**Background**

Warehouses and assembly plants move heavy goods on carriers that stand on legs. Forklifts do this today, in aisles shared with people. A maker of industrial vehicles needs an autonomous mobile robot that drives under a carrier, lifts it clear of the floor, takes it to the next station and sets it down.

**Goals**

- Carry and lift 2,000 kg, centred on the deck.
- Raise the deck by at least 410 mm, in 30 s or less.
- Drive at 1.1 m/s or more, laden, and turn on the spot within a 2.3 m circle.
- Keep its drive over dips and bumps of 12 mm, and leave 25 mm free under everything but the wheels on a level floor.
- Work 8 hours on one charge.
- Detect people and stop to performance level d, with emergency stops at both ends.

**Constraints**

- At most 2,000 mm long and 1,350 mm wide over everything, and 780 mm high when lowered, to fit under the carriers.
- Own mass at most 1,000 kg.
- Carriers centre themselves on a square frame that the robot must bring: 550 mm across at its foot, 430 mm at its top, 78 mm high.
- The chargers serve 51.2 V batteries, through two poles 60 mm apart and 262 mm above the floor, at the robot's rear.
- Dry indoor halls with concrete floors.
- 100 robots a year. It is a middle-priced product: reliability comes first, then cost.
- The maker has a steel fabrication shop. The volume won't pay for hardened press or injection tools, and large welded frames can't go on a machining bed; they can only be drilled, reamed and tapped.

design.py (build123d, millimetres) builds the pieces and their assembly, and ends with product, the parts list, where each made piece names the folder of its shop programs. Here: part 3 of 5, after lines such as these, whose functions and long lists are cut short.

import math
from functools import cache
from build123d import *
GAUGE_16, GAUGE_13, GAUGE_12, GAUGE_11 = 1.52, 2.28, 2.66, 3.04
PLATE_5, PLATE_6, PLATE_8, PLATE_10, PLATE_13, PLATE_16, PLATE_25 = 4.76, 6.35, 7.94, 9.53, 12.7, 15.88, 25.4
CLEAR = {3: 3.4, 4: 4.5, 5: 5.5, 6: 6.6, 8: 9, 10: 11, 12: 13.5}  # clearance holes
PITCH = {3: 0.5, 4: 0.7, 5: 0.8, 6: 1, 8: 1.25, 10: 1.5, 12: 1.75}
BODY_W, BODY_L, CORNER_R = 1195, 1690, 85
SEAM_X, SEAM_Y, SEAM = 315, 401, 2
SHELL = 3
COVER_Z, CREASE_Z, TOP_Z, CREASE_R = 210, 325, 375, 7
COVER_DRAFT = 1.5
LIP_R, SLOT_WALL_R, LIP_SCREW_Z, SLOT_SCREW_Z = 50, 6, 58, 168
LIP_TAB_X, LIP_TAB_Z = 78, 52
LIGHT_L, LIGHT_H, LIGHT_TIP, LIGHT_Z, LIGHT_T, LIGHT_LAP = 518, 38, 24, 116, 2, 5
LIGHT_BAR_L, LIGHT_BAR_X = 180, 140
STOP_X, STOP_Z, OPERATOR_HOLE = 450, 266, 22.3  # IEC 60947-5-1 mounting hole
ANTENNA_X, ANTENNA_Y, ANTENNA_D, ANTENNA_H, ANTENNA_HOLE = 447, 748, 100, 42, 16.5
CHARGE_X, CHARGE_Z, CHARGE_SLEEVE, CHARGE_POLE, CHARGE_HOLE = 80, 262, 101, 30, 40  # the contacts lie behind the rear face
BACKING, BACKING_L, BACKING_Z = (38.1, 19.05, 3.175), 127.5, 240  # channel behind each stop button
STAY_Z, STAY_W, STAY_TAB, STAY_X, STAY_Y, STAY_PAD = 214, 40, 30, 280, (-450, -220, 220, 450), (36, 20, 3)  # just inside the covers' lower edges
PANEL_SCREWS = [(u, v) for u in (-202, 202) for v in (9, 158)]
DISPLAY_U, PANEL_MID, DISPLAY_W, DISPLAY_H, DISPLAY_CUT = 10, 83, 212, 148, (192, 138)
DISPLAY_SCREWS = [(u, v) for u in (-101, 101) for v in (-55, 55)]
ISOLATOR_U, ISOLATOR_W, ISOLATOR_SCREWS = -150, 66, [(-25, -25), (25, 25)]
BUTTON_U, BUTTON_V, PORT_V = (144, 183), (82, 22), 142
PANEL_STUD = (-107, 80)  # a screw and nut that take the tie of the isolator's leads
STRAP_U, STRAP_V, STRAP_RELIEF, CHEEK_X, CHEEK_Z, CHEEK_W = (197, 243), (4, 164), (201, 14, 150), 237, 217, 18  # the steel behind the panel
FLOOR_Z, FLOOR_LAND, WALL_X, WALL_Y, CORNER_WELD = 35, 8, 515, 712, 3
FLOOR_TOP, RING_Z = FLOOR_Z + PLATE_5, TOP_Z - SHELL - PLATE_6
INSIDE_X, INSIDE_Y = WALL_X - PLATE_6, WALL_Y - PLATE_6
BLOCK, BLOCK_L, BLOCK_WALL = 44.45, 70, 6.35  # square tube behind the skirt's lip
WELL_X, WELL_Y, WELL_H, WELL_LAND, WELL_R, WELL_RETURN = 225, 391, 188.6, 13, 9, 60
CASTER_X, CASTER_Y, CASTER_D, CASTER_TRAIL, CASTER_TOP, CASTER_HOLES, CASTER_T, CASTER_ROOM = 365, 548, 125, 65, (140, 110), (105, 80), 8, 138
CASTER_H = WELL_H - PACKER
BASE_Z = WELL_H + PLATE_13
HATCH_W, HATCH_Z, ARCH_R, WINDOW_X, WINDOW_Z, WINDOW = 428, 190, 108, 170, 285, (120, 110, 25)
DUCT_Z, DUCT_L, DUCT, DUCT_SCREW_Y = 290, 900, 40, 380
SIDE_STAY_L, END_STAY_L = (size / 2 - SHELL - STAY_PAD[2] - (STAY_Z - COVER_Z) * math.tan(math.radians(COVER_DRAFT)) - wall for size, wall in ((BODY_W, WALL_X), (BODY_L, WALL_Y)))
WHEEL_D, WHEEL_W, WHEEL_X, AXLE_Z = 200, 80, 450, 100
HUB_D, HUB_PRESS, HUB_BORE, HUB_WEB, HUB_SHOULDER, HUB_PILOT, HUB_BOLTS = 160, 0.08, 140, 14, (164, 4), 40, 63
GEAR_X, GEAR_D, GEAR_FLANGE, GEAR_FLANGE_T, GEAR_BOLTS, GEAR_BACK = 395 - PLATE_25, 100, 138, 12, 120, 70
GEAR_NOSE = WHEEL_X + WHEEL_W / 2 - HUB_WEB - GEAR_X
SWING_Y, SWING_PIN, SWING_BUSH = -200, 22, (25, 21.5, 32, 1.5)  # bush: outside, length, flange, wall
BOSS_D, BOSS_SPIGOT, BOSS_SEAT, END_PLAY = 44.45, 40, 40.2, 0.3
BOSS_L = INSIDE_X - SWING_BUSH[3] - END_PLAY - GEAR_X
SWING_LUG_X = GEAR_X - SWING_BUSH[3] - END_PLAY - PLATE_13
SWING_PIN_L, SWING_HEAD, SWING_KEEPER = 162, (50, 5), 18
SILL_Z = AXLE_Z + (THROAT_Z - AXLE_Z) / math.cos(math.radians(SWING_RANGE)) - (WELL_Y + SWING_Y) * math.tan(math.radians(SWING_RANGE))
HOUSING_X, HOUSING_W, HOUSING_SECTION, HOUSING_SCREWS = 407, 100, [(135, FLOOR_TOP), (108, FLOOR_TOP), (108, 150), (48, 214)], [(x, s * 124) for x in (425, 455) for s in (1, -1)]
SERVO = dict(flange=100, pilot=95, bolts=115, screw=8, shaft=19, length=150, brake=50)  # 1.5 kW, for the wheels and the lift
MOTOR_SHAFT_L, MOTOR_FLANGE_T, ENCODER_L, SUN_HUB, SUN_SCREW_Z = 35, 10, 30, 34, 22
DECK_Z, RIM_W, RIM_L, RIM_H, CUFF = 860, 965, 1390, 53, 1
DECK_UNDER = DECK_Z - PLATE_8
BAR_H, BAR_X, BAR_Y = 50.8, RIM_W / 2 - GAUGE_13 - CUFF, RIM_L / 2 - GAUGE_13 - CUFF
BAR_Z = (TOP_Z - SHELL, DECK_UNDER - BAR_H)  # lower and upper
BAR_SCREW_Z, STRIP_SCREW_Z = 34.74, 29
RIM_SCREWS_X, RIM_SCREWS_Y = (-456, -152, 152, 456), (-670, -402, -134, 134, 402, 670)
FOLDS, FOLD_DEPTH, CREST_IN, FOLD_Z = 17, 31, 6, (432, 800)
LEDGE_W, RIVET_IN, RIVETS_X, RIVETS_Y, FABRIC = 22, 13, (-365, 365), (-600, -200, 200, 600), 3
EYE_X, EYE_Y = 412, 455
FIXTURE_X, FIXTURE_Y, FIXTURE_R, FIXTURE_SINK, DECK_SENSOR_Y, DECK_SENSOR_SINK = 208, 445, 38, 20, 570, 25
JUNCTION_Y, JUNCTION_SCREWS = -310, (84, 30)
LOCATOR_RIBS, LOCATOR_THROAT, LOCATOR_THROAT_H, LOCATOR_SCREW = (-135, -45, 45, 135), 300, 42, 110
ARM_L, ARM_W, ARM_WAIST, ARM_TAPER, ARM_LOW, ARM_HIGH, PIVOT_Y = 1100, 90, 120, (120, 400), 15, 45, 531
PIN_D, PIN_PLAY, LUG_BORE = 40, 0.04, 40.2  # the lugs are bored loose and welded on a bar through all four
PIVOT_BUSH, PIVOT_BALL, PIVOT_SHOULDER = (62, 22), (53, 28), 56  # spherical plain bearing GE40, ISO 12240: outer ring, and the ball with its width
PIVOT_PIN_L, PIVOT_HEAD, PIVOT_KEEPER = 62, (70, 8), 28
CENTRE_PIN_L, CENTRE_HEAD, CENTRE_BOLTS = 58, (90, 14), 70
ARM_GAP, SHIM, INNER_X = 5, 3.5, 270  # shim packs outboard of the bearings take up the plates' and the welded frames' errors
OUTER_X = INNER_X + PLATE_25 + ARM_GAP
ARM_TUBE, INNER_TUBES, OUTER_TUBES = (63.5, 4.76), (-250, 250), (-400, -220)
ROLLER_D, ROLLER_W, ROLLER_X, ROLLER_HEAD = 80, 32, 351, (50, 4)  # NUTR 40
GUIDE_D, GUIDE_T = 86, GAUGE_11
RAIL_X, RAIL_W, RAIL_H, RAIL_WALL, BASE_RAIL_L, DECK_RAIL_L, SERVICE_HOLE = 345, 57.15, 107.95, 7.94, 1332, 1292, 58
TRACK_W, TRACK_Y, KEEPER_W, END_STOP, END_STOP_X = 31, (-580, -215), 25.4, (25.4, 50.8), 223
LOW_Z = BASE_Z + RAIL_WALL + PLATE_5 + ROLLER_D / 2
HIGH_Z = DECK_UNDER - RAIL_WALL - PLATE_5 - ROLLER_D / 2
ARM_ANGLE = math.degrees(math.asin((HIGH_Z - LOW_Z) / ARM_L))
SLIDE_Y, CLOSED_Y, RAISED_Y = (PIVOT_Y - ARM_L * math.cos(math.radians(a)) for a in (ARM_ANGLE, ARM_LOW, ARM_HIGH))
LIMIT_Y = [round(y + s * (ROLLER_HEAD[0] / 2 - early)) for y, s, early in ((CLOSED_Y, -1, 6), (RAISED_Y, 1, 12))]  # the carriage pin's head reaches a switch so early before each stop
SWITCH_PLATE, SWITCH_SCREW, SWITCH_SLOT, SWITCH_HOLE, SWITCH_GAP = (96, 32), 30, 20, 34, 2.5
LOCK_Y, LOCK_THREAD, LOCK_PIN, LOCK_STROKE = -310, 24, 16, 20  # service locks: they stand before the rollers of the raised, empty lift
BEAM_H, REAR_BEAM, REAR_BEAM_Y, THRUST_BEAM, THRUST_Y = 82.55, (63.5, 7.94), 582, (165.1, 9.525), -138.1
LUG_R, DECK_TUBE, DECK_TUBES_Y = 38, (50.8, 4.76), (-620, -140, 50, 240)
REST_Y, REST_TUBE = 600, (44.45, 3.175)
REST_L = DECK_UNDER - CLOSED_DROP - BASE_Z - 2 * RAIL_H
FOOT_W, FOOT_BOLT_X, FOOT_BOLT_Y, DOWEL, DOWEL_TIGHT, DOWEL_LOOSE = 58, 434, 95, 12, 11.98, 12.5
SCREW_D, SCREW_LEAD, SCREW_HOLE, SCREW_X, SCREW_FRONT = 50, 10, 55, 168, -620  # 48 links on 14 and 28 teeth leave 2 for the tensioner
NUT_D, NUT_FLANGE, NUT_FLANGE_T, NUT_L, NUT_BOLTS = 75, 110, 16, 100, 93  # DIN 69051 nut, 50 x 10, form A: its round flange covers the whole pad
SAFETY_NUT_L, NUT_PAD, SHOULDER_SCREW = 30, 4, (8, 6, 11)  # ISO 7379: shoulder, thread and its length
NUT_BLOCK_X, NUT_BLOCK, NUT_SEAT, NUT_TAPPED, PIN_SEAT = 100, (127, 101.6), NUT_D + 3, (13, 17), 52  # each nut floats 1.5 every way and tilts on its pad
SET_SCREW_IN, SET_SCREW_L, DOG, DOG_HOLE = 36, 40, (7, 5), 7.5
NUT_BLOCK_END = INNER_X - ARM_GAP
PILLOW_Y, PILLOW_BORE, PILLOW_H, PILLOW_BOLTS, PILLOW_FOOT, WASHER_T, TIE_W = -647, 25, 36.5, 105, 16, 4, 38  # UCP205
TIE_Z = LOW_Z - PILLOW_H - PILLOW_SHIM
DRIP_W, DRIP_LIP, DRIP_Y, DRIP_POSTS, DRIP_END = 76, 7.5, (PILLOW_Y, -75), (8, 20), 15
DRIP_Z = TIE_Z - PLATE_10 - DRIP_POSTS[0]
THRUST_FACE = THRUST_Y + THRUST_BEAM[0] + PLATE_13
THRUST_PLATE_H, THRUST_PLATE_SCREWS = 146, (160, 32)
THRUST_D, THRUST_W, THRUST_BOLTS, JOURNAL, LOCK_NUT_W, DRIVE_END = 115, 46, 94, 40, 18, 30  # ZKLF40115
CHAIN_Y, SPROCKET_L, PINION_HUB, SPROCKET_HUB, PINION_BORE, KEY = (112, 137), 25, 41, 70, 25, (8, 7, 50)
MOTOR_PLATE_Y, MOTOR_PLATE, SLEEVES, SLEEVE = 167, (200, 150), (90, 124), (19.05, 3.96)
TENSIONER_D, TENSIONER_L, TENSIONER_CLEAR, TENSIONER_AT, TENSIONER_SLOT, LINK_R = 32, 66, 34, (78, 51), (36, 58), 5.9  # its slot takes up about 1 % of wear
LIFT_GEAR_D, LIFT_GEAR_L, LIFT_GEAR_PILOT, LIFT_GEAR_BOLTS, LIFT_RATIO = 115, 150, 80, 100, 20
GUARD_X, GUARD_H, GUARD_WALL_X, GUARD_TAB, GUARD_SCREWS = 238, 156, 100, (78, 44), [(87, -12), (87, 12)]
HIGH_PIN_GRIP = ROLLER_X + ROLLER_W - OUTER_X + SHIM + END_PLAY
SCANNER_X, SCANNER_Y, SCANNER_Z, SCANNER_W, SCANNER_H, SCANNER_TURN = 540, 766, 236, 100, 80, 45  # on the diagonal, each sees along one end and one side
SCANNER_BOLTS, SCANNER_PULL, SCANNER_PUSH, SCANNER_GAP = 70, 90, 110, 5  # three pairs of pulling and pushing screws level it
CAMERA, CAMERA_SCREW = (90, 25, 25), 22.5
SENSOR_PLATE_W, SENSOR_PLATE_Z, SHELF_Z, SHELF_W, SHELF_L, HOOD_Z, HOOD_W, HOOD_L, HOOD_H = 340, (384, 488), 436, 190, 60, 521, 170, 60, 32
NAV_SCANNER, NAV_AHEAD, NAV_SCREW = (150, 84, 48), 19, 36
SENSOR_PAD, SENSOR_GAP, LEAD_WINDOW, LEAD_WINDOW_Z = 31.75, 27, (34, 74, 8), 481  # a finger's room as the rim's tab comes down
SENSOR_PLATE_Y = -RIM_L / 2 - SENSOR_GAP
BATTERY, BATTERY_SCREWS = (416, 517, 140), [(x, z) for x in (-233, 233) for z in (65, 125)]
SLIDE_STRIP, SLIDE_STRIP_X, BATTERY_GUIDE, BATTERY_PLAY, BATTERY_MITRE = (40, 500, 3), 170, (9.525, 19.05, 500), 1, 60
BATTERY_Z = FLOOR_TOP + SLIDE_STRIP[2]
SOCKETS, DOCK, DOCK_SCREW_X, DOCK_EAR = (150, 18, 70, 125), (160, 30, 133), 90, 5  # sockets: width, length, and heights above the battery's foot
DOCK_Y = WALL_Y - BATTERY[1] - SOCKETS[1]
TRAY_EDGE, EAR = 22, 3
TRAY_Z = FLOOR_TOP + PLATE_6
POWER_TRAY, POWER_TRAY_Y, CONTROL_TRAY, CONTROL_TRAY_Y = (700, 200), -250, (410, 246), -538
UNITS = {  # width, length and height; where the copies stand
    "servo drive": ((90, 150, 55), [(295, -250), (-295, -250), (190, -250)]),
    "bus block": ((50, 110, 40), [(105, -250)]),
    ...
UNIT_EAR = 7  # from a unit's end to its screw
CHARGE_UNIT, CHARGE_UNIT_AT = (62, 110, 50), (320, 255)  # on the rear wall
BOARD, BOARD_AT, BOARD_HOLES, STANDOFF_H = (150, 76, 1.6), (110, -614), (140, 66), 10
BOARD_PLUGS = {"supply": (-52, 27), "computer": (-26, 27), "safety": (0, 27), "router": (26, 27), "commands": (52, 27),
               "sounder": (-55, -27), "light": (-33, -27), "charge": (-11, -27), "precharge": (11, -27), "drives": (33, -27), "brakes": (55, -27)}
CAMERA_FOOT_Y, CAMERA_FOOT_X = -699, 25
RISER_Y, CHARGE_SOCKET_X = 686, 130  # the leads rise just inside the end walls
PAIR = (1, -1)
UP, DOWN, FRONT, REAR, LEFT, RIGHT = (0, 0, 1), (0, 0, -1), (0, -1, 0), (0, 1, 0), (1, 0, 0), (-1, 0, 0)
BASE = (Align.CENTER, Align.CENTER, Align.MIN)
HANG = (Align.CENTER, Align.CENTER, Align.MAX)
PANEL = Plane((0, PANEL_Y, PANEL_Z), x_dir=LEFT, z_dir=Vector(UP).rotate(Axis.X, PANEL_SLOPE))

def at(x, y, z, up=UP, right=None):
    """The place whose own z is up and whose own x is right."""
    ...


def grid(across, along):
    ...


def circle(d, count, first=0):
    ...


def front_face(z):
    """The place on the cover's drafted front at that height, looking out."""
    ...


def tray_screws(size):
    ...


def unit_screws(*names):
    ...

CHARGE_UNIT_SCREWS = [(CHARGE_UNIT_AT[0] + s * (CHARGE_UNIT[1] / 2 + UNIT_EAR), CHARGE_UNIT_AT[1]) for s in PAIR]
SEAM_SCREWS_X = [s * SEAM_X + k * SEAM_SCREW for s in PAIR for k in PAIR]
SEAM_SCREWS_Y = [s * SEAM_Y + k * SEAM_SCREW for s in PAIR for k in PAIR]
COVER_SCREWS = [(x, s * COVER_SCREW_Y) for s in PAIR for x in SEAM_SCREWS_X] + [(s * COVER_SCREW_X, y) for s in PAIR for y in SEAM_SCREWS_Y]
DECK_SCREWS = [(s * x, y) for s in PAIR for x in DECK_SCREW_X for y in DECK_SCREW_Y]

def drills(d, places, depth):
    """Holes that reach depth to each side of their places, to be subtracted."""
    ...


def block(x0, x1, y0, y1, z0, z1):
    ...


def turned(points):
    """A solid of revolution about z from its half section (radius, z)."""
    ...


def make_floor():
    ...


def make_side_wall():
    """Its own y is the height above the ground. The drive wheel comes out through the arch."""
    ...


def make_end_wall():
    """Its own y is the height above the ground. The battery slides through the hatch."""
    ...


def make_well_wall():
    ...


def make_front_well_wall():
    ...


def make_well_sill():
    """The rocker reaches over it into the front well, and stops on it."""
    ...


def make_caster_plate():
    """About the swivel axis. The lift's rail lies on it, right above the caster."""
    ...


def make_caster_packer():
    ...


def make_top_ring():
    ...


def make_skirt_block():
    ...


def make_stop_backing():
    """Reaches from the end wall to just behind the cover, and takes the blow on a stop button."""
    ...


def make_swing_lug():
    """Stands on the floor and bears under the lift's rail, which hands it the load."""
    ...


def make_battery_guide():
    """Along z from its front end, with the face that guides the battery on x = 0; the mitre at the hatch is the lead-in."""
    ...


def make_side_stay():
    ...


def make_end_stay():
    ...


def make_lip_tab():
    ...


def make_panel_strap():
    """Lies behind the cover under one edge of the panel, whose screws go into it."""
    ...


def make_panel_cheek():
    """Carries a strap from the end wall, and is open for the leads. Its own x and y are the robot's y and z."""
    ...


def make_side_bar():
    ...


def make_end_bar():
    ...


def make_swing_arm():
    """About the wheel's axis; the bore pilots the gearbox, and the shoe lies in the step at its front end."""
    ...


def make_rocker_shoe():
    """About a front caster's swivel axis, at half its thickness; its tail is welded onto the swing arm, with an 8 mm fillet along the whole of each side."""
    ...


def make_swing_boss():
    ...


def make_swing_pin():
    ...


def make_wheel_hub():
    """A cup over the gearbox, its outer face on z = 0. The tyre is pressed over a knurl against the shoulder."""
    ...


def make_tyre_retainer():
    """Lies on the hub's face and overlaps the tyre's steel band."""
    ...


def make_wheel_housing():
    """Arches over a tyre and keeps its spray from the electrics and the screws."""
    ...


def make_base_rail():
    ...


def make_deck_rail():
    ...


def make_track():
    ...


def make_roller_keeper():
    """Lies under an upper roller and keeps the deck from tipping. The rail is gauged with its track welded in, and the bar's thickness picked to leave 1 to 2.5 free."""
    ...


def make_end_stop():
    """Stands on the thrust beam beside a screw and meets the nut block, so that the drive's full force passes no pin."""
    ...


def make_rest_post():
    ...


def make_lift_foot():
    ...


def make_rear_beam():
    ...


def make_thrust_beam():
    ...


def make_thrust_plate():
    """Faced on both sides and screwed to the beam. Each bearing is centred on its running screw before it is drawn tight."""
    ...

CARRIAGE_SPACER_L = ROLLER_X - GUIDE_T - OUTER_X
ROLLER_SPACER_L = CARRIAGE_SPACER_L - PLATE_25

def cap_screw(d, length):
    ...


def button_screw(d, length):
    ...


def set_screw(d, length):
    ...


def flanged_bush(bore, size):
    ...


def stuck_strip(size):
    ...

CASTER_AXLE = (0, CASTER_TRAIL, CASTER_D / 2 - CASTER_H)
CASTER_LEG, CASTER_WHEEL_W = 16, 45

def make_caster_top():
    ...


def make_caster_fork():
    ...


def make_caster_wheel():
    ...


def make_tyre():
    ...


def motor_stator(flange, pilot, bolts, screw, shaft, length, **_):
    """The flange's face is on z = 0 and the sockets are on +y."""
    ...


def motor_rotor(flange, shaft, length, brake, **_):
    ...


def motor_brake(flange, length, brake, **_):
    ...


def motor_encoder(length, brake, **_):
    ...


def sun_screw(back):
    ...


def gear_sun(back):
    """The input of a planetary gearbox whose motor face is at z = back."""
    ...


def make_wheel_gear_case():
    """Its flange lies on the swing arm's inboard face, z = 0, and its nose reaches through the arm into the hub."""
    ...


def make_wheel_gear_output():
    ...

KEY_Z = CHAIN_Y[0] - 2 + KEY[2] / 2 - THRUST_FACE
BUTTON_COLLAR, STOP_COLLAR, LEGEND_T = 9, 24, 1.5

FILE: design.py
def make_display():
    with BuildPart() as display:
        with BuildSketch():
            RectangleRounded(DISPLAY_W, DISPLAY_H, 4)
        extrude(amount=7)
        chamfer(display.edges().group_by(Axis.Z)[-1], 1.5)
        add(make_screen(room=1.2), mode=Mode.SUBTRACT)
        with BuildSketch():
            RectangleRounded(DISPLAY_CUT[0] - 1, DISPLAY_CUT[1] - 1, 3)
        extrude(amount=-30)
        add(drills(3, [Pos(*p) for p in DISPLAY_SCREWS], 5), mode=Mode.SUBTRACT)
    return display.part


def make_screen(room=0):
    return block(-81 - room, 81 + room, -48 - room, 54 + room, 5, 7)


ISOLATOR_PLATE_T, ISOLATOR_DEEP = 9, 60


def make_isolator_plate():
    with BuildPart() as plate:
        with BuildSketch():
            RectangleRounded(ISOLATOR_W, ISOLATOR_W, 4)
            Circle(6.1, mode=Mode.SUBTRACT)
            with Locations(*ISOLATOR_SCREWS):
                Circle(CLEAR[4] / 2, mode=Mode.SUBTRACT)
        extrude(amount=ISOLATOR_PLATE_T)
    return plate.part


def make_isolator_knob():
    foot = ISOLATOR_PLATE_T + 0.2
    with BuildPart() as knob:
        add(turned([(0, -14), (6, -14), (6, foot), (29, foot), (29, 24), (27.5, 26), (24, 26), (23, 16), (0, 16)]))
        with BuildSketch(Plane.XY.offset(15)):
            SlotOverall(52, 11, rotation=20)
        extrude(amount=18)
    return knob.part


def make_isolator_body():
    with BuildPart() as body:
        Box(62, 62, ISOLATOR_DEEP, align=HANG)
        Hole(6.1, 14)
        with Locations(*ISOLATOR_SCREWS):
            Hole(4 / 2, 12)
    return body.part


def make_light_bar():
    with BuildPart() as bar:
        Box(LIGHT_BAR_L, LIGHT_H - 2, 10, align=HANG)
    return bar.part


CHARGE_BLOCK_T = 15


def make_charge_block():
    with BuildPart() as base:
        with BuildSketch():
            RectangleRounded(2 * CHARGE_X + 40, 70, 8)
            with Locations(*[(s * CHARGE_X, 0) for s in PAIR]):
                Circle(CLEAR[8] / 2, mode=Mode.SUBTRACT)
            with Locations(*[(s * CHARGE_POLE, 0) for s in PAIR]):
                Rectangle(10, 10, mode=Mode.SUBTRACT)
        extrude(amount=CHARGE_BLOCK_T)
    return base.part


def make_charge_contact():
    with BuildPart() as contact:
        Cylinder(CHARGE_HOLE / 2 - 1, 12, align=BASE)
        chamfer(contact.edges().group_by(Axis.Z)[-1], 2)
        Box(10, 10, CHARGE_BLOCK_T, align=HANG)
        with Locations((0, 0, -CHARGE_BLOCK_T)):
            Cylinder(8.5, 20, align=HANG)  # terminal
    return contact.part


def make_battery():
    """It stands on z = 0 and reaches forward from its flange on y = 0."""
    w, long, high = BATTERY
    with BuildPart() as pack:
        add(block(-w / 2, w / 2, -long, 0, 0, high))
        chamfer(pack.edges().filter_by(Axis.Y), 4)
        add(block(-w / 2 - 37, w / 2 + 37, 0, EAR, 5, 102))
        add(drills(CLEAR[6], [at(x, 0, z - BATTERY_Z, FRONT) for x, z in BATTERY_SCREWS], 5), mode=Mode.SUBTRACT)
        add(block(-70, 70, EAR, 38, 70, 84))  # handle
        add(block(-56, 56, EAR, 26, 70, 84), mode=Mode.SUBTRACT)
        add(block(-SOCKETS[0] / 2, SOCKETS[0] / 2, -long - SOCKETS[1], -long, *SOCKETS[2:]))  # drawer connector for power and data
        with Locations(*[(s * CHARGE_SOCKET_X, RISER_Y - WALL_Y, high) for s in PAIR]):
            Cylinder(12, 4, align=BASE)  # sockets for the charging leads
    return pack.part


def make_battery_dock():
    """The fixed half of the battery's drawer connector, which mates on y = 0 as the battery slides home."""
    (w, deep, high), half, shroud = DOCK, SOCKETS[0] / 2 + 1, 10
    with BuildPart() as dock:
        add(block(-w / 2, w / 2, -deep, shroud, 0, high))
        add(block(-half, half, 0, shroud, BATTERY_Z - FLOOR_TOP + SOCKETS[2] - 1, BATTERY_Z - FLOOR_TOP + SOCKETS[3] + 1), mode=Mode.SUBTRACT)
        chamfer(dock.faces().sort_by(Axis.Y)[-1].inner_wires()[0].edges(), 2)
        add(block(-DOCK_SCREW_X - 10, DOCK_SCREW_X + 10, -deep, 0, 0, DOCK_EAR))
        add(drills(CLEAR[4], [Pos(s * DOCK_SCREW_X, -deep / 2) for s in PAIR], DOCK_EAR + 1), mode=Mode.SUBTRACT)
    return dock.part


def edge_liner(window, t):
    """Lines a cable window in a plate t thick; its flange is stuck on at z = 0."""
    wall, flange = 1.5, 6
    with BuildPart() as liner:
        for grown, high in ((flange, wall), (0, -t)):
            with BuildSketch():
                RectangleRounded(window[0] + 2 * grown, window[1] + 2 * grown, window[2] + grown)
                RectangleRounded(window[0] - 2 * wall, window[1] - 2 * wall, window[2] - wall, mode=Mode.SUBTRACT)
            extrude(amount=high)
    return liner.part


def unit(size, fins=0):
    """A boxed electrical unit on two ears, with its terminals or sockets on top at both ends."""
    w, long, high = size
    with BuildPart() as box:
        Box(w, long, high - 10, align=BASE)
        fillet(box.edges().filter_by(Axis.Z), 3)
        Box(min(w, 40), long + 4 * UNIT_EAR, EAR, align=BASE)
        with GridLocations(0, long - 22, 1, 2):
            Box(w - 8, 20, high, align=BASE)
        if fins:
            with GridLocations((w - 10) / (fins - 1), 0, fins, 1):
                Box(2.5, long - 48, high - 1, align=BASE)
        add(drills(CLEAR[4], [Pos(0, s * (long / 2 + UNIT_EAR)) for s in PAIR], 5), mode=Mode.SUBTRACT)
    return box.part


def make_duct():
    with BuildPart() as duct:
        Box(DUCT_L, DUCT, DUCT, align=BASE)
        with Locations((0, 0, 2)):
            Box(DUCT_L, DUCT - 4, DUCT, align=BASE, mode=Mode.SUBTRACT)
        with Locations((0, 0, 12)):
            with GridLocations(60, 0, 14, 1):
                Box(12, DUCT, DUCT, align=BASE, mode=Mode.SUBTRACT)
        add(drills(CLEAR[5], [Pos(s * DUCT_SCREW_Y, 0) for s in PAIR], 3), mode=Mode.SUBTRACT)
    return duct.part


def make_junction_box():
    with BuildPart() as box:
        Box(JUNCTION_SCREWS[0] + 20, JUNCTION_SCREWS[1] + 20, 26, align=HANG)
        fillet(box.edges().filter_by(Axis.Z), 5)
        with Locations(*grid(*JUNCTION_SCREWS)):
            Hole(6 / 2, 14)
    return box.part


# Where the copies go

def on(places, points, z=0, up=UP):
    """Places at points (x, y) in the own coordinates of each of places."""
    return [p * at(x, y, z, up) for p in places for x, y in points]


def sides(x, y, z, way=1, right=REAR):
    """A left and a right place whose z looks outboard, or inboard for way -1."""
    return [at(s * x, y, z, (s * way, 0, 0), right) for s in PAIR]


def plates(x, y, z, t):
    """A left and a right place for a flat piece that reaches from x outboard by t."""
    return [at(x, y, z, LEFT), at(-x - t, y, z, LEFT)]


def both_ends(*places):
    return [turn * p for turn in (Location(), Rot(0, 0, 180)) for p in places]


def quadrants(x, y, z):
    """Places for a piece drawn for the rear left corner, turned over to suit the others."""
    return [at(sx * x, sy * y, z, (0, 0, sx * sy), (sx, 0, 0)) for sx, sy in grid(2, 2)]


def walls(x, y, z, along_x=(), along_y=()):
    """Places that look out of the front and rear at along_x, then out of the sides at along_y."""
    return both_ends(*[at(a, -y, z, FRONT) for a in along_x]) + both_ends(*[at(x, a, z, LEFT) for a in along_y])


def rim_screws(bar_z):
    return walls(RIM_W / 2, RIM_L / 2, bar_z + BAR_SCREW_Z, RIM_SCREWS_X, RIM_SCREWS_Y)


def panel(u, v, z=GAUGE_13, up=UP):
    return PANEL.location * at(u, v, z, up)


def inboard(places):
    return [p * Rot(180, 0, 0) for p in places]


CENTRE_Y, CENTRE_Z = (SLIDE_Y + PIVOT_Y) / 2, (LOW_Z + HIGH_Z) / 2
INNER_WAY, OUTER_WAY = (Vector(REAR).rotate(Axis.X, s * ARM_ANGLE) for s in PAIR)
BASE_RAIL_Z, DECK_RAIL_Z, BOTH_RAILS_X = BASE_Z + RAIL_H / 2, DECK_UNDER - RAIL_H / 2, RAIL_X + RAIL_W
ROLLER_MID = ROLLER_X + ROLLER_W / 2
STRIP_Z = [z + BAR_SCREW_Z - STRIP_SCREW_Z for z in BAR_Z]
SHELF_Y = SENSOR_PLATE_Y - GAUGE_11

casters = [Pos(x, y, CASTER_H) for x, y in grid(2 * CASTER_X, 2 * CASTER_Y)]
wells = quadrants(WELL_X, WELL_Y, (FLOOR_TOP + WELL_H) / 2)
side_stays, end_stays = walls(WALL_X, WALL_Y, STAY_Z, along_y=STAY_Y), walls(WALL_X, WALL_Y, STAY_Z, along_x=(-STAY_X, STAY_X))
wheel_gears = [at(s * GEAR_X, 0, AXLE_Z, (s, 0, 0), (0, s, 0)) for s in PAIR]
wheel_motors = [p * Pos(0, 0, -GEAR_BACK) for p in wheel_gears]
hubs = [p * Pos(0, 0, GEAR_NOSE + HUB_WEB) for p in wheel_gears]
swing_pins = sides(WALL_X, SWING_Y, AXLE_Z)
inner_arms, outer_arms = sides(INNER_X, CENTRE_Y, CENTRE_Z, right=INNER_WAY), sides(OUTER_X, CENTRE_Y, CENTRE_Z, right=OUTER_WAY)
pivot_pins = sides(OUTER_X - ARM_GAP - PLATE_13, PIVOT_Y, LOW_Z, -1) + sides(INNER_X - ARM_GAP - PLATE_13, PIVOT_Y, HIGH_Z, -1)
centre_pins = on(outer_arms, [(0, 0)], PLATE_25)
pivots = [p for a in (-1, 0, 1) for p in on(inner_arms, [(a * ARM_L / 2, 0)], PLATE_25 / 2)] + on(outer_arms, [(ARM_L / 2, 0)], PLATE_25 / 2)
rollers = sides(ROLLER_X, SLIDE_Y, LOW_Z) + sides(ROLLER_X, SLIDE_Y, HIGH_Z)
nut_blocks = [at(s * SCREW_X, SLIDE_Y, LOW_Z, FRONT, (s, 0, 0)) for s in PAIR]
ball_nuts = [at(s * SCREW_X, SLIDE_Y - NUT_BLOCK[0] / 2 - NUT_PAD, LOW_Z, REAR) for s in PAIR]
ball_screws = [at(s * SCREW_X, THRUST_FACE, LOW_Z, REAR) for s in PAIR]
pillows = [at(s * SCREW_X, PILLOW_Y, LOW_Z, REAR) for s in PAIR]
sprockets = [at(s * SCREW_X, y, LOW_Z, REAR) for s, y in zip(PAIR, CHAIN_Y)]
pinions = [at(0, y, LOW_Z, REAR) for y in CHAIN_Y]
motor_plate = [at(0, MOTOR_PLATE_Y, LOW_Z, REAR)]
tensioners = [(s * TENSIONER_AT[0], s * TENSIONER_AT[1]) for s in PAIR]
thrust_plate = [at(0, THRUST_FACE - PLATE_13, LOW_Z, REAR)]
switch_plates = [at(BOTH_RAILS_X, y, BASE_RAIL_Z, LEFT) for y in LIMIT_Y]
locks = sides(BOTH_RAILS_X, LOCK_Y, BASE_RAIL_Z)
drip_trays = [Pos(s * SCREW_X, 0, DRIP_Z) for s in PAIR]
guards = [at(0, MOTOR_PLATE_Y + PLATE_10, LOW_Z, REAR, (s, 0, 0)) for s in PAIR]
lift_gear = [at(0, MOTOR_PLATE_Y + PLATE_10, LOW_Z, FRONT)]
lift_motor = [lift_gear[0] * Pos(0, 0, -LIFT_GEAR_L)]
pillow_screws = [Pos(s * SCREW_X + k * PILLOW_BOLTS / 2, PILLOW_Y, LOW_Z - PILLOW_H + PILLOW_FOOT) for s in PAIR for k in PAIR]
feet = [at(sx * FOOT_BOLT_X, sy * CASTER_Y, BASE_Z, UP, (sx, 0, 0)) for sx, sy in grid(2, 2)]
deck = [Pos(0, 0, DECK_Z)]
locator = [Pos(0, 0, DECK_Z + GAUGE_11) * Rot(0, 0, a) for a in (0, 180, 90, 270)]
scanners = both_ends(Pos(SCANNER_X, -SCANNER_Y, SCANNER_Z) * Rot(0, 0, SCANNER_TURN))
cameras = [at(0, SHELL - BODY_L / 2, LIGHT_Z, FRONT), at(0, SHELF_Y - HOOD_L, HOOD_Z - GAUGE_12 - CAMERA[2] / 2, FRONT, RIGHT)]
navigation = [Pos(0, SHELF_Y - NAV_AHEAD, SHELF_Z)]
stops = both_ends(*[front_face(STOP_Z) * Pos(s * STOP_X, 0) for s in PAIR])
antennas = both_ends(Pos(ANTENNA_X, -ANTENNA_Y, TOP_Z))
operators = [panel(u, v, GAUGE_13 + LEGEND_T) for v in BUTTON_V for u in BUTTON_U]
ports = [panel(u, PORT_V) for u in BUTTON_U]
display, isolator = [panel(DISPLAY_U, PANEL_MID)], [panel(ISOLATOR_U, PANEL_MID)]
charge = [at(0, WALL_Y + CHARGE_SLEEVE, CHARGE_Z, REAR)]
charge_unit = [at(CHARGE_UNIT_AT[0], WALL_Y, CHARGE_UNIT_AT[1], REAR, UP)]
board = [Pos(*BOARD_AT, TRAY_Z + STANDOFF_H)]
ducts = sides(WALL_X, 0, DUCT_Z)
lower_rim = rim_screws(BAR_Z[0])
rivets = [(x, s * (RIM_L / 2 - RIVET_IN)) for s in PAIR for x in RIVETS_X] + [(s * (RIM_W / 2 - RIVET_IN), y) for s in PAIR for y in RIVETS_Y]

PLACES = {
    "Floor": [Pos(0, 0, FLOOR_Z)],
    "Side wall": plates(INSIDE_X, 0, 0, PLATE_6),
    "End wall": both_ends(at(0, -INSIDE_Y, 0, FRONT)),
    "Well wall": wells[::2],
    "Front well wall": wells[1::2],
    "Well sill": [at(s * (WELL_X + WELL_RETURN + INSIDE_X) / 2, -WELL_Y, (FLOOR_TOP + SILL_Z) / 2, REAR) for s in PAIR],
    "Caster plate": quadrants(CASTER_X, CASTER_Y, WELL_H + PLATE_13 / 2),
    "Caster packer": on(casters[::2], [(0, s * CASTER_HOLES[1] / 2) for s in PAIR]),
    "Swing lug": plates(SWING_LUG_X, SWING_Y, AXLE_Z, PLATE_13),
    "Battery guide": [at(s * (BATTERY[0] / 2 + BATTERY_PLAY), INSIDE_Y - BATTERY_GUIDE[2], FLOOR_TOP + BATTERY_GUIDE[1] / 2, REAR, (s, 0, 0)) for s in PAIR],
    "Side stay": side_stays,
    "End stay": end_stays,
    "Stay pad": [p * Pos(0, 0, reach) * Rot(-COVER_DRAFT, 0, 0) * Pos(0, STAY_TAB - 2 - STAY_PAD[1] / 2) for stays, reach in ((side_stays, SIDE_STAY_L), (end_stays, END_STAY_L)) for p in stays],
    "Lip tab": [at(s * LIP_TAB_X, -WALL_Y, FLOOR_TOP, FRONT) for s in PAIR],
    "Panel cheek": plates(CHEEK_X, 0, 0, GAUGE_11),
    "Panel strap": [panel(0, 0, -SHELL - PLATE_5), PANEL.location * at(0, 0, -SHELL, DOWN, RIGHT)],
    "Skirt block": [p * Rot(0, -90, 0) for p in walls(WALL_X + BLOCK / 2, WALL_Y + BLOCK / 2, FLOOR_TOP + BLOCK / 2, (-SEAM_X, SEAM_X), (-SEAM_Y, SEAM_Y))],
    "Stop backing": walls(0, WALL_Y + BACKING_L / 2, BACKING_Z, (STOP_X, -STOP_X)),
    "Window liner": walls(0, WALL_Y, WINDOW_Z, (WINDOW_X, -WINDOW_X)),
    "Top ring": [Pos(0, 0, RING_Z)],
    "Side bar": [p for z in BAR_Z for p in walls(BAR_X, BAR_Y, z, along_y=[0])],
    "End bar": [p for z in BAR_Z for p in walls(BAR_X, BAR_Y, z, along_x=[0])],
    "Caster top": casters,
    "Caster fork": casters,
    "Caster wheel": [c * p for c in casters for p in sides(CASTER_LEG / 2 + END_PLAY, *CASTER_AXLE[1:])],
    "Caster screw": on(casters, grid(*CASTER_HOLES), -CASTER_T, DOWN),

    "Swing arm": plates(GEAR_X, 0, AXLE_Z, PLATE_25),
    "Swing boss": sides(GEAR_X, SWING_Y, AXLE_Z),
    "Rocker shoe": [at(s * CASTER_X, -CASTER_Y, CASTER_H + PLATE_16 / 2, (0, 0, s), (s, 0, 0)) for s in PAIR],

    "Swing bush": sides(GEAR_X, SWING_Y, AXLE_Z, -1) + sides(GEAR_X + BOSS_L, SWING_Y, AXLE_Z),
    "Swing pin": swing_pins,
    "Swing pin screw": on(swing_pins, [(s * SWING_KEEPER, 0) for s in PAIR], SWING_HEAD[1]),
    "Wheel gearbox case": wheel_gears,
    "Wheel gearbox output": wheel_gears,
    "Wheel gearbox sun": wheel_gears,
    "Wheel gearbox screw": on(wheel_gears, circle(GEAR_BOLTS, 6), PLATE_25),
    "Wheel motor stator": wheel_motors,
    "Wheel motor rotor": wheel_motors,
    "Wheel motor brake": wheel_motors,
    "Wheel motor encoder": wheel_motors,
    "Wheel motor screw": on(wheel_motors, circle(SERVO["bolts"], 4, 45), -MOTOR_FLANGE_T, DOWN),
    "Sun set screw": [p * sun_screw(0) for p in wheel_motors + lift_motor],
    "Wheel hub": hubs,
    "Tyre": hubs,
    "Tyre retainer": hubs,
    "Hub screw": on(hubs, circle(HUB_BOLTS, 6), GAUGE_11),
    "Wheel housing": both_ends(Location()),
    "Housing screw": on(both_ends(Location()), HOUSING_SCREWS, FLOOR_TOP + GAUGE_16),

    "Base rail": [at(s * BOTH_RAILS_X, 0, BASE_RAIL_Z, REAR, (0, 0, -s)) for s in PAIR],
    "Deck rail": [at(s * BOTH_RAILS_X, 0, DECK_RAIL_Z, (0, -s, 0), UP) for s in PAIR],
    "Track": [Pos(s * ROLLER_MID, sum(TRACK_Y) / 2, z) for z in (BASE_Z + RAIL_WALL, HIGH_Z + ROLLER_D / 2) for s in PAIR],
    "Roller keeper": [at(s * ROLLER_MID, sum(TRACK_Y) / 2, DECK_UNDER - RAIL_H + RAIL_WALL + PLATE_6 / 2, REAR) for s in PAIR],
    "End stop": [at(s * END_STOP_X, THRUST_Y, LOW_Z, FRONT) for s in PAIR],
    "Rest post": [Pos(x, y, BASE_Z + RAIL_H + REST_L / 2) for x, y in grid(2 * RAIL_X + RAIL_W, 2 * REST_Y)],
    "Lift foot": feet,
    "Rear beam": [at(0, REAR_BEAM_Y + REAR_BEAM[0] / 2, z, LEFT) for z in (BASE_RAIL_Z, DECK_RAIL_Z)],
    "Thrust beam": [at(0, THRUST_Y + THRUST_BEAM[0] / 2, BASE_RAIL_Z, LEFT)],
    "Thrust plate": thrust_plate,
    "Thrust plate screw": on(thrust_plate, grid(*THRUST_PLATE_SCREWS), PLATE_13),
    "Front tie": [Pos(0, PILLOW_Y, TIE_Z)],
    "Drip tray": drip_trays,
    "Short tray post": on(drip_trays, [(0, DRIP_Y[0])], DRIP_POSTS[0], DOWN),
    "Long tray post": on(drip_trays, [(0, DRIP_Y[1])], BASE_RAIL_Z - BEAM_H / 2 - DRIP_Z, DOWN),
    "Drip tray screw": on(drip_trays, [(0, y) for y in DRIP_Y], -GAUGE_16, DOWN),
    "Pivot lug": [p for x, z in ((OUTER_X, LOW_Z), (INNER_X, HIGH_Z)) for a in (x - ARM_GAP - PLATE_13, x + PLATE_25 + ARM_GAP) for p in plates(a, PIVOT_Y, z, PLATE_13)],
    "Deck tube": [at(0, y, DECK_UNDER - DECK_TUBE[0] / 2, LEFT) for y in DECK_TUBES_Y],
    "Dowel": on(feet[::3], [(0, 0)], 1 - PLATE_13),
    "Foot screw": on(feet, [(0, s * FOOT_BOLT_Y) for s in PAIR], PLATE_13),
    "Inner arm": inner_arms,
    "Outer arm": outer_arms,
    "Inner tube": on(inner_arms[1:], [(a, 0) for a in INNER_TUBES], up=DOWN),
    "Outer tube": on(outer_arms[1:], [(a, 0) for a in OUTER_TUBES], up=DOWN),
    "Pivot bush": pivots,
    "Pivot ball": pivots,
    "Pivot shim": on(pivots, [(0, 0)], PIVOT_BALL[1] / 2) + on(outer_arms, [(-ARM_L / 2, 0)], up=DOWN),
    "Pivot pin": pivot_pins,
    "Pivot pin screw": on(pivot_pins, [(0, s * PIVOT_KEEPER) for s in PAIR], PIVOT_HEAD[1]),
    "Centre pin": centre_pins,
    "Centre pin screw": on(centre_pins, circle(CENTRE_BOLTS, 6), CENTRE_HEAD[1]),
    "Track roller outer ring": rollers,
    "Track roller inner ring": rollers,
    "Carriage pin": on(rollers[:2], [(0, 0)], ROLLER_W),
    "Roller pin": on(rollers[2:], [(0, 0)], ROLLER_W),
    "Guide washer": on(rollers, [(0, 0)], -GUIDE_T),
    "Carriage spacer": on(rollers[:2], [(0, 0)], -GUIDE_T - CARRIAGE_SPACER_L),
    "Roller spacer": on(rollers[2:], [(0, 0)], -GUIDE_T - ROLLER_SPACER_L),
    "Circlip": sides(ROLLER_X + ROLLER_W - HIGH_PIN_GRIP - 0.05, SLIDE_Y, HIGH_Z, -1),
    "Nut block": nut_blocks,
    "Carriage tube": [at(0, SLIDE_Y, LOW_Z, LEFT)],
    "Pin set screw": on(nut_blocks, [(NUT_BLOCK_END - SCREW_X - SET_SCREW_IN, 0)], (PIN_D - PIN_PLAY) / 2 + SET_SCREW_L),
    "Ball screw": ball_screws,
    "Ball nut": ball_nuts,
    "Safety nut": ball_nuts,
    "Nut pad": ball_nuts,
    "Ball nut screw": on(ball_nuts, circle(NUT_BOLTS, 4, 45), -NUT_FLANGE_T, DOWN),
    "Thrust bearing outer ring": ball_screws,
    "Thrust bearing inner ring": ball_screws,
    "Thrust bearing screw": on(ball_screws, circle(THRUST_BOLTS, 6), THRUST_W),
    "Lock nut": on(ball_screws, [(0, 0)], THRUST_W),
    "Pillow block housing": pillows,
    "Pillow block insert": pillows,
    "Pillow block shim": [Pos(s * SCREW_X, PILLOW_Y, TIE_Z) for s in PAIR],
    "Pillow block washer": pillow_screws,
    "Pillow block screw": on(pillow_screws, [(0, 0)], WASHER_T),
    "Key": [p * at(DRIVE_END / 2 - 4, 0, KEY_Z, LEFT, UP) for p in ball_screws],
    "Sprocket": sprockets,
    "Pinion": pinions,
    "Sprocket set screw": [p * at(DRIVE_END / 2 + 3 + 16, 0, SPROCKET_L / 2, LEFT) for p in sprockets],
    "Pinion set screw": [p * at(PINION_BORE / 2 + 3 + 6, 0, SPROCKET_L / 2, LEFT) for p in pinions],
    "Chain": [at(0, y, LOW_Z, REAR, (s, 0, 0)) for s, y in zip(PAIR, CHAIN_Y)],
    "Motor plate": motor_plate,
    "Motor sleeve": on(motor_plate, grid(*SLEEVES), THRUST_FACE - MOTOR_PLATE_Y),
    "Motor plate screw": on(motor_plate, grid(*SLEEVES), PLATE_10),
    "Chain tensioner": on(motor_plate, tensioners, up=DOWN),
    "Tensioner screw": on(motor_plate, tensioners, PLATE_10),
    "Chain guard": guards,
    "Guard screw": on(guards, GUARD_SCREWS, GAUGE_16),
    "Lift gearbox case": lift_gear,
    "Lift gearbox output": lift_gear,
    "Lift gearbox sun": lift_gear,
    "Lift gearbox screw": on(lift_gear, circle(LIFT_GEAR_BOLTS, 4, 45), PLATE_10),
    "Lift motor stator": lift_motor,
    "Lift motor rotor": lift_motor,
    "Lift motor brake": lift_motor,
    "Lift motor encoder": lift_motor,
    "Lift motor screw": on(lift_motor, circle(SERVO["bolts"], 4, 45), -MOTOR_FLANGE_T, DOWN),
    "Switch plate": switch_plates,
    "Switch plate screw": on(switch_plates, [(s * SWITCH_SCREW, 0) for s in PAIR], PLATE_6),
    "Limit switch": on(switch_plates, [(0, 0)], PLATE_6),
    "Lock body": locks,
    "Lock plunger": locks,

    "Deck plate": deck,
    "Deck screw": on(deck, DECK_SCREWS),
    "Eye bolt": [Pos(x, y, DECK_Z) * Rot(0, 0, 130 if x > 0 > y else 45) for x, y in grid(2 * EYE_X, 2 * EYE_Y)],
    "Eye nut": [at(x, y, DECK_UNDER, DOWN, REAR) for x, y in grid(2 * EYE_X, 2 * EYE_Y)],
    "Load sensor": on(deck, [(0, s * DECK_SENSOR_Y) for s in (-1, 1)], -PLATE_8, DOWN),
    "Hole plug": [Pos(x + u, y + v, DECK_UNDER) for x, y in grid(2 * FIXTURE_X, 2 * FIXTURE_Y) for u, v in circle(2 * FIXTURE_R, 4)],
    "Junction box": [Pos(0, JUNCTION_Y, DECK_UNDER)],
    "Junction screw": on([Pos(0, JUNCTION_Y, DECK_Z)], grid(*JUNCTION_SCREWS)),
    "Locator plate": deck,
    "Locator side": locator[:2],
    "Locator half": locator[2:],
    "Locator other half": locator[2:],
    "Locator rib": [p * at(0, y, 0, FRONT) for p in locator for y in LOCATOR_RIBS],
    "Locator throat": [p * at(PLATE_6 / 2, LOCATOR_THROAT / 2, LOCATOR_THROAT_H / 2, FRONT) for p in locator],
    "Locator screw": on(locator[:1], grid(2 * LOCATOR_SCREW, 2 * LOCATOR_SCREW)),
    "Bellows": [Location()],
    "Bellows rivet": [Pos(x, y, FOLD_Z[0]) for x, y in rivets],
    "Side strip": [p for z in STRIP_Z for p in walls(BAR_X + CUFF, 0, z, along_y=[0])],
    "End strip": walls(0, BAR_Y + CUFF, STRIP_Z[0], along_x=[0]),
    "Tab strip": walls(0, BAR_Y + CUFF, STRIP_Z[1], along_x=[0]),
    "Collar screw": lower_rim[:1] + lower_rim[3:],
    "Rim screw": rim_screws(BAR_Z[1]),

    "Front cover": [Location()],
    "Rear cover": [Location()],
    "Side cover": both_ends(Location()),
    "Antenna corner cover": both_ends(Location()),
    "Plain corner cover": both_ends(Location()),
    "Cover screw": [Pos(x, y, TOP_Z) for x, y in COVER_SCREWS],
    "End skirt": both_ends(Location()),
    "Side skirt": both_ends(Location()),
    "Left corner skirt": both_ends(Location()),
    "Right corner skirt": both_ends(Location()),
    "Skirt screw": [p for out, z in ((SHELL, SLOT_SCREW_Z), (SHELL + BLOCK, LIP_SCREW_Z)) for p in walls(WALL_X + out, WALL_Y + out, z, SEAM_SCREWS_X, SEAM_SCREWS_Y)]
    + [at(s * LIP_TAB_X, -WALL_Y - BLOCK - SHELL, LIP_TAB_Z, FRONT) for s in PAIR],
    "Front diffuser": [at(0, -BODY_L / 2, LIGHT_Z, FRONT)],
    "Rear diffuser": [at(0, BODY_L / 2, LIGHT_Z, REAR)],
    "Light bar": walls(0, BODY_L / 2 - SHELL, LIGHT_Z, (-LIGHT_BAR_X, LIGHT_BAR_X)),
    "Panel plate": [PANEL.location],
    "Panel screw": [panel(*p) for p in (*PANEL_SCREWS, PANEL_STUD)],
    "Panel screw nut": [panel(*PANEL_STUD, 0, DOWN)],
    "Display": display,
    "Screen": display,
    "Display screw": on(display, DISPLAY_SCREWS, -GAUGE_13, DOWN),
    "Isolator plate": isolator,
    "Isolator knob": isolator,
    "Isolator body": on(isolator, [(0, 0)], -GAUGE_13),
    "Isolator screw": on(isolator, ISOLATOR_SCREWS, ISOLATOR_PLATE_T),
    "Legend plate": on(operators, [(0, 0)], -LEGEND_T),
    "Button body": operators[:3],
    "Start cap": operators[:1],
    "Halt cap": operators[1:2],
    "Reset cap": operators[2:3],
    "Selector body": operators[3:],
    "Selector knob": operators[3:],
    "Service port": ports[:1],
    "Rescue port": ports[1:],
    "Operator nut": on(operators, [(0, 0)], -LEGEND_T - GAUGE_13, DOWN) + on(ports, [(0, 0)], -GAUGE_13, DOWN),
    "Stop disc": stops,
    "Stop button body": on(stops, [(0, 0)], LEGEND_T),
    "Stop button head": on(stops, [(0, 0)], LEGEND_T),
    "Stop nut": on(stops, [(0, 0)], -SHELL, DOWN),
    "Antenna": antennas,
    "Antenna nut": on(antennas, [(0, 0)], -SHELL, DOWN),

    "Scanner bracket": both_ends(Pos(SCANNER_X, -SCANNER_Y, SCANNER_Z + SCANNER_GAP)),
    "Scanner": scanners,
    "Scanner screw": on(scanners, circle(SCANNER_BOLTS, 3, SCANNER_PULL), SCANNER_GAP + PLATE_6),
    "Levelling screw": on(scanners, circle(SCANNER_BOLTS, 3, SCANNER_PUSH), 12),
    "Sensor plate": [at(0, SENSOR_PLATE_Y, 0, FRONT)],
    "Sensor pad": lower_rim[1:3],
    "Lead liner": [at(0, SENSOR_PLATE_Y, LEAD_WINDOW_Z, REAR)],
    "Sensor shelf": [at(0, SHELF_Y, SHELF_Z, FRONT)],
    "Camera hood": [at(0, SHELF_Y, HOOD_Z, FRONT)],
    "Sensor plate screw": on(lower_rim[1:3], [(0, 0)], SENSOR_GAP + GAUGE_11),
    "Navigation scanner": navigation,
    "Navigation screw": on(navigation, [(s * NAV_SCREW, 0) for s in PAIR], -GAUGE_12, DOWN),
    "Camera body": cameras,
    "Camera glass": cameras,
    "Camera screw": [p * at(s * CAMERA_SCREW, -CAMERA[2] / 2 - GAUGE_12, -CAMERA[1] / 2, FRONT) for p in cameras for s in PAIR],
    "Camera bracket": [Pos(0, CAMERA_FOOT_Y, FLOOR_TOP)],
    "Camera bracket screw": [at(s * CAMERA_FOOT_X, CAMERA_FOOT_Y, FLOOR_Z, DOWN) for s in PAIR],
    "Camera bracket nut": [Pos(s * CAMERA_FOOT_X, CAMERA_FOOT_Y, FLOOR_TOP + GAUGE_12) for s in PAIR],
    "Charge sleeve": on(charge, [(s * CHARGE_X, 0) for s in PAIR], -CHARGE_SLEEVE),
    "Charge block": charge,
    "Charge contact": on(charge, [(s * CHARGE_POLE, 0) for s in PAIR], CHARGE_BLOCK_T),
    "Charge screw": on(charge, [(s * CHARGE_X, 0) for s in PAIR], CHARGE_BLOCK_T),
    "Charge nut": [at(s * CHARGE_X, INSIDE_Y, CHARGE_Z, FRONT) for s in PAIR],
    "Charge contactor": charge_unit,
    "Battery dock": [Pos(0, DOCK_Y, FLOOR_TOP)],
    "Dock screw": [Pos(s * DOCK_SCREW_X, DOCK_Y - DOCK[1] / 2, FLOOR_TOP + DOCK_EAR) for s in PAIR],
    "Slide strip": [Pos(s * SLIDE_STRIP_X, WALL_Y - SLIDE_STRIP[1] / 2, FLOOR_TOP) for s in PAIR],
    "Battery": [Pos(0, WALL_Y, BATTERY_Z)],
    "Battery screw": [at(x, WALL_Y + EAR, z, REAR) for x, z in BATTERY_SCREWS],
    "Power tray": [Pos(0, POWER_TRAY_Y, FLOOR_TOP)],
    "Control tray": [Pos(0, CONTROL_TRAY_Y, FLOOR_TOP)],
    "Tray screw": [Pos(u, y + v, TRAY_Z) for size, y in ((POWER_TRAY, POWER_TRAY_Y), (CONTROL_TRAY, CONTROL_TRAY_Y)) for u, v in tray_screws(size)],
    **{name.capitalize(): [Pos(x, y, TRAY_Z) for x, y in spots] for name, (size, spots) in UNITS.items()},
    "Unit screw": [Pos(x, y, TRAY_Z + EAR) for x, y in unit_screws(*UNITS)] + [at(x, WALL_Y + EAR, z, REAR) for x, z in CHARGE_UNIT_SCREWS],
    "Standoff": on(board, grid(*BOARD_HOLES), -STANDOFF_H),
    "Power board": board,
    "Board screw": on(board, grid(*BOARD_HOLES), BOARD[2]),
    "Duct": ducts,
    "Duct screw": on(ducts, [(s * DUCT_SCREW_Y, 0) for s in PAIR], 2),
}


def copies(piece, name):
    return [place * piece for place in PLACES[name]]


# Words for the product's lists

def made(material, finish, *names):
    return {name: {"folder": name.lower().replace(" ", "_"), "material": material, "finish": finish} for name in names}


def bought(name, material, finish, grams, threads=None, **more):
    return {"bought": name, "material": material, "finish": finish, "grams": grams, **({"threads": threads} if threads else {}), **more}


def tapped(d, start, end, pitch=None, male=False):
    return {"male": male, "d": d, "pitch": pitch or PITCH[d], "from": start, "to": end}


def thread(d, z0, z1, spot=(0, 0), **kind):
    return tapped(d, (*spot, z0), (*spot, z1), **kind)


def sun_thread(back):
    return [tapped(5, (SUN_HUB / 2, 0, back + SUN_SCREW_Z), (12.3, 0, back + SUN_SCREW_Z))]


def every(*names, part=0, of=1):
    """All copies of these pieces, or the given one of several equal shares of them."""
    return [f"{name}-{k + 1}" for name in names for k in range(len(PLACES[name])) if k * of // len(PLACES[name]) == part]


def half(k, *names):
    return every(*names, part=k, of=2)


def place_of(copy):
    name, _, number = copy.rpartition("-")
    return PLACES[name][int(number) - 1]


def axis_of(copy):
    return tuple(round(v, 6) + 0.0 for v in place_of(copy).z_axis.direction)


def spot_of(copy, *point):
    return tuple((place_of(copy) * Pos(*point or (0, 0, 0))).position)


def put(names, way=UP, travel=150):
    return {"put": [names] if isinstance(names, str) else names, "from": tuple(way), "travel": travel}


def along(names, travel=30, way=1):
    """Steps that bring copies in along their own z axes, as screws come."""
    ways = {axis_of(n): 0 for n in names}
    return [put([n for n in names if axis_of(n) == w], Vector(w) * way, travel) for w in ways]


def lowered(names, travel, drop):
    """Steps that lower copies into the product and then push them home along their own z axes."""
    return [{"put": step["put"], "path": [tuple(Vector(step["from"]) * travel), (0, 0, drop)]} for step in along(names)]


def group(name, *steps):
    return {"group": name, "steps": [s for step in steps for s in (step if isinstance(step, list) else [step])]}


def hinge(name, on_body, moves, spot, axis=LEFT, **more):
    return {"name": name, "type": "hinge", "on": on_body, "moves": moves, "at": spot, "axis": axis, **more}


def welds(*pairs):
    """MAG fillet welds from each copy of the first list to each of the second."""
    return [[a, b, "weld"] for firsts, seconds in pairs for a in firsts for b in seconds]


def paired(firsts, seconds, how):
    return [[a, b, how] for a, b in zip(firsts, seconds)]


def to(**coordinates):
    """A step of a lead that changes only these coordinates."""
    return lambda p: Vector(*[coordinates.get(name, old) for name, old in zip("xyz", p)])


def onto(end):
    """The steps that bring a lead over a terminal and down onto it."""
    return to(x=end.X, y=end.Y), end


def terminal(name, end, u=0, k=0):
    """A point on the terminal strip at the rear (1) or front (-1) end of a unit."""
    (_, long, high), spots = UNITS[name]
    return Vector(spots[k][0] + u, spots[k][1] + end * (long / 2 - 11), TRAY_Z + high)


def plug(name):
    return (board[0] * Pos(*BOARD_PLUGS[name], BOARD[2])).position


def leaving(copy, point, way, length):
    """A point of a copy, and another that length from it along one of the copy's own directions."""
    return [Vector(spot_of(copy, *p)) for p in (Vector(point), Vector(point) + Vector(way) * length)]


def lead(d, finish, *steps):
    """A cable in straight runs, with bends of a little over three diameters' radius. A name among the steps is the body that carries what follows."""
    corners, body = [], "chassis"
    for step in steps:
        if isinstance(step, str):
            body = step
        else:
            corners.append((body, step(corners[-1][1]) if callable(step) else Vector(step)))
    ways = [(b - a).normalized() for (_, a), (_, b) in zip(corners, corners[1:])]
    through = [(*corners[0], ways[0])]
    for (body, corner), before, after in zip(corners[1:], ways, ways[1:]):
        back = 3.2 * d * math.tan(math.radians(before.get_angle(after)) / 2)
        through += [(body, corner - before * back, before), (body, corner + after * back, after)]
    through.append((*corners[-1], ways[-1]))
    return {"d": d, "finish": finish, "through": [[body, tuple(p), tuple(way)] for body, p, way in through]}


def looped(d, finish, *runs):
    """A cable of several tied runs, which hangs free in a loop from the end of each to the start of the next."""
    return {"d": d, "finish": finish, "through": [point for run in runs for point in lead(d, finish, *run)["through"]]}


if __name__ == "__main__":
    assembly = Compound(children=[
        *copies(make_floor(), "Floor"),  # Floor
        *copies(make_side_wall(), "Side wall"),  # Side wall
        *copies(make_end_wall(), "End wall"),  # End wall
        *copies(make_well_wall(), "Well wall"),  # Well wall
        *copies(make_front_well_wall(), "Front well wall"),  # Front well wall
        *copies(make_well_sill(), "Well sill"),  # Well sill
        *copies(make_caster_plate(), "Caster plate"),  # Caster plate
        *copies(make_caster_packer(), "Caster packer"),  # Caster packer
        *copies(make_swing_lug(), "Swing lug"),  # Swing lug
        *copies(make_battery_guide(), "Battery guide"),  # Battery guide
        *copies(make_side_stay(), "Side stay"),  # Side stay
        *copies(make_end_stay(), "End stay"),  # End stay
        *copies(stuck_strip(STAY_PAD), "Stay pad"),  # Stay pad
        *copies(make_lip_tab(), "Lip tab"),  # Lip tab
        *copies(make_panel_cheek(), "Panel cheek"),  # Panel cheek
        *copies(make_panel_strap(), "Panel strap"),  # Panel strap
        *copies(make_skirt_block(), "Skirt block"),  # Skirt block
        *copies(make_stop_backing(), "Stop backing"),  # Stop backing
        *copies(edge_liner(WINDOW, PLATE_6), "Window liner"),  # Window liner
        *copies(make_top_ring(), "Top ring"),  # Top ring
        *copies(make_side_bar(), "Side bar"),  # Side bar
        *copies(make_end_bar(), "End bar"),  # End bar
        *copies(make_caster_top(), "Caster top"),  # Caster top
        *copies(make_caster_fork(), "Caster fork"),  # Caster fork
        *copies(make_caster_wheel(), "Caster wheel"),  # Caster wheel
        *copies(button_screw(10, 20), "Caster screw"),  # Caster screw
        *copies(make_swing_arm(), "Swing arm"),  # Swing arm
        *copies(make_swing_boss(), "Swing boss"),  # Swing boss
        *copies(make_rocker_shoe(), "Rocker shoe"),  # Rocker shoe
        *copies(flanged_bush(SWING_PIN, SWING_BUSH), "Swing bush"),  # Swing bush
        *copies(make_swing_pin(), "Swing pin"),  # Swing pin
        *copies(cap_screw(5, 10), "Swing pin screw"),  # Swing pin screw
        *copies(make_wheel_gear_case(), "Wheel gearbox case"),  # Wheel gearbox case
        *copies(make_wheel_gear_output(), "Wheel gearbox output"),  # Wheel gearbox output
        *copies(gear_sun(-GEAR_BACK), "Wheel gearbox sun"),  # Wheel gearbox sun
        *copies(cap_screw(8, 35), "Wheel gearbox screw"),  # Wheel gearbox screw
        *copies(motor_stator(**SERVO), "Wheel motor stator"),  # Wheel motor stator
        *copies(motor_rotor(**SERVO), "Wheel motor rotor"),  # Wheel motor rotor
        *copies(motor_brake(**SERVO), "Wheel motor brake"),  # Wheel motor brake
        *copies(motor_encoder(**SERVO), "Wheel motor encoder"),  # Wheel motor encoder
        *copies(cap_screw(8, 20), "Wheel motor screw"),  # Wheel motor screw
        *copies(set_screw(5, 5), "Sun set screw"),  # Sun set screw
        *copies(make_wheel_hub(), "Wheel hub"),  # Wheel hub
        *copies(make_tyre(), "Tyre"),  # Tyre
        *copies(make_tyre_retainer(), "Tyre retainer"),  # Tyre retainer
        *copies(cap_screw(8, 30), "Hub screw"),  # Hub screw
        *copies(make_wheel_housing(), "Wheel housing"),  # Wheel housing
        *copies(cap_screw(4, 6), "Housing screw"),  # Housing screw
        *copies(make_base_rail(), "Base rail"),  # Base rail
        *copies(make_deck_rail(), "Deck rail"),  # Deck rail
        *copies(make_track(), "Track"),  # Track
        *copies(make_roller_keeper(), "Roller keeper"),  # Roller keeper
        *copies(make_end_stop(), "End stop"),  # End stop
        *copies(make_rest_post(), "Rest post"),  # Rest post
        *copies(make_lift_foot(), "Lift foot"),  # Lift foot
        *copies(make_rear_beam(), "Rear beam"),  # Rear beam
        *copies(make_thrust_beam(), "Thrust beam"),  # Thrust beam
        *copies(make_thrust_plate(), "Thrust plate"),  # Thrust plate
        *copies(cap_screw(10, 25), "Thrust plate screw"),  # Thrust plate screw
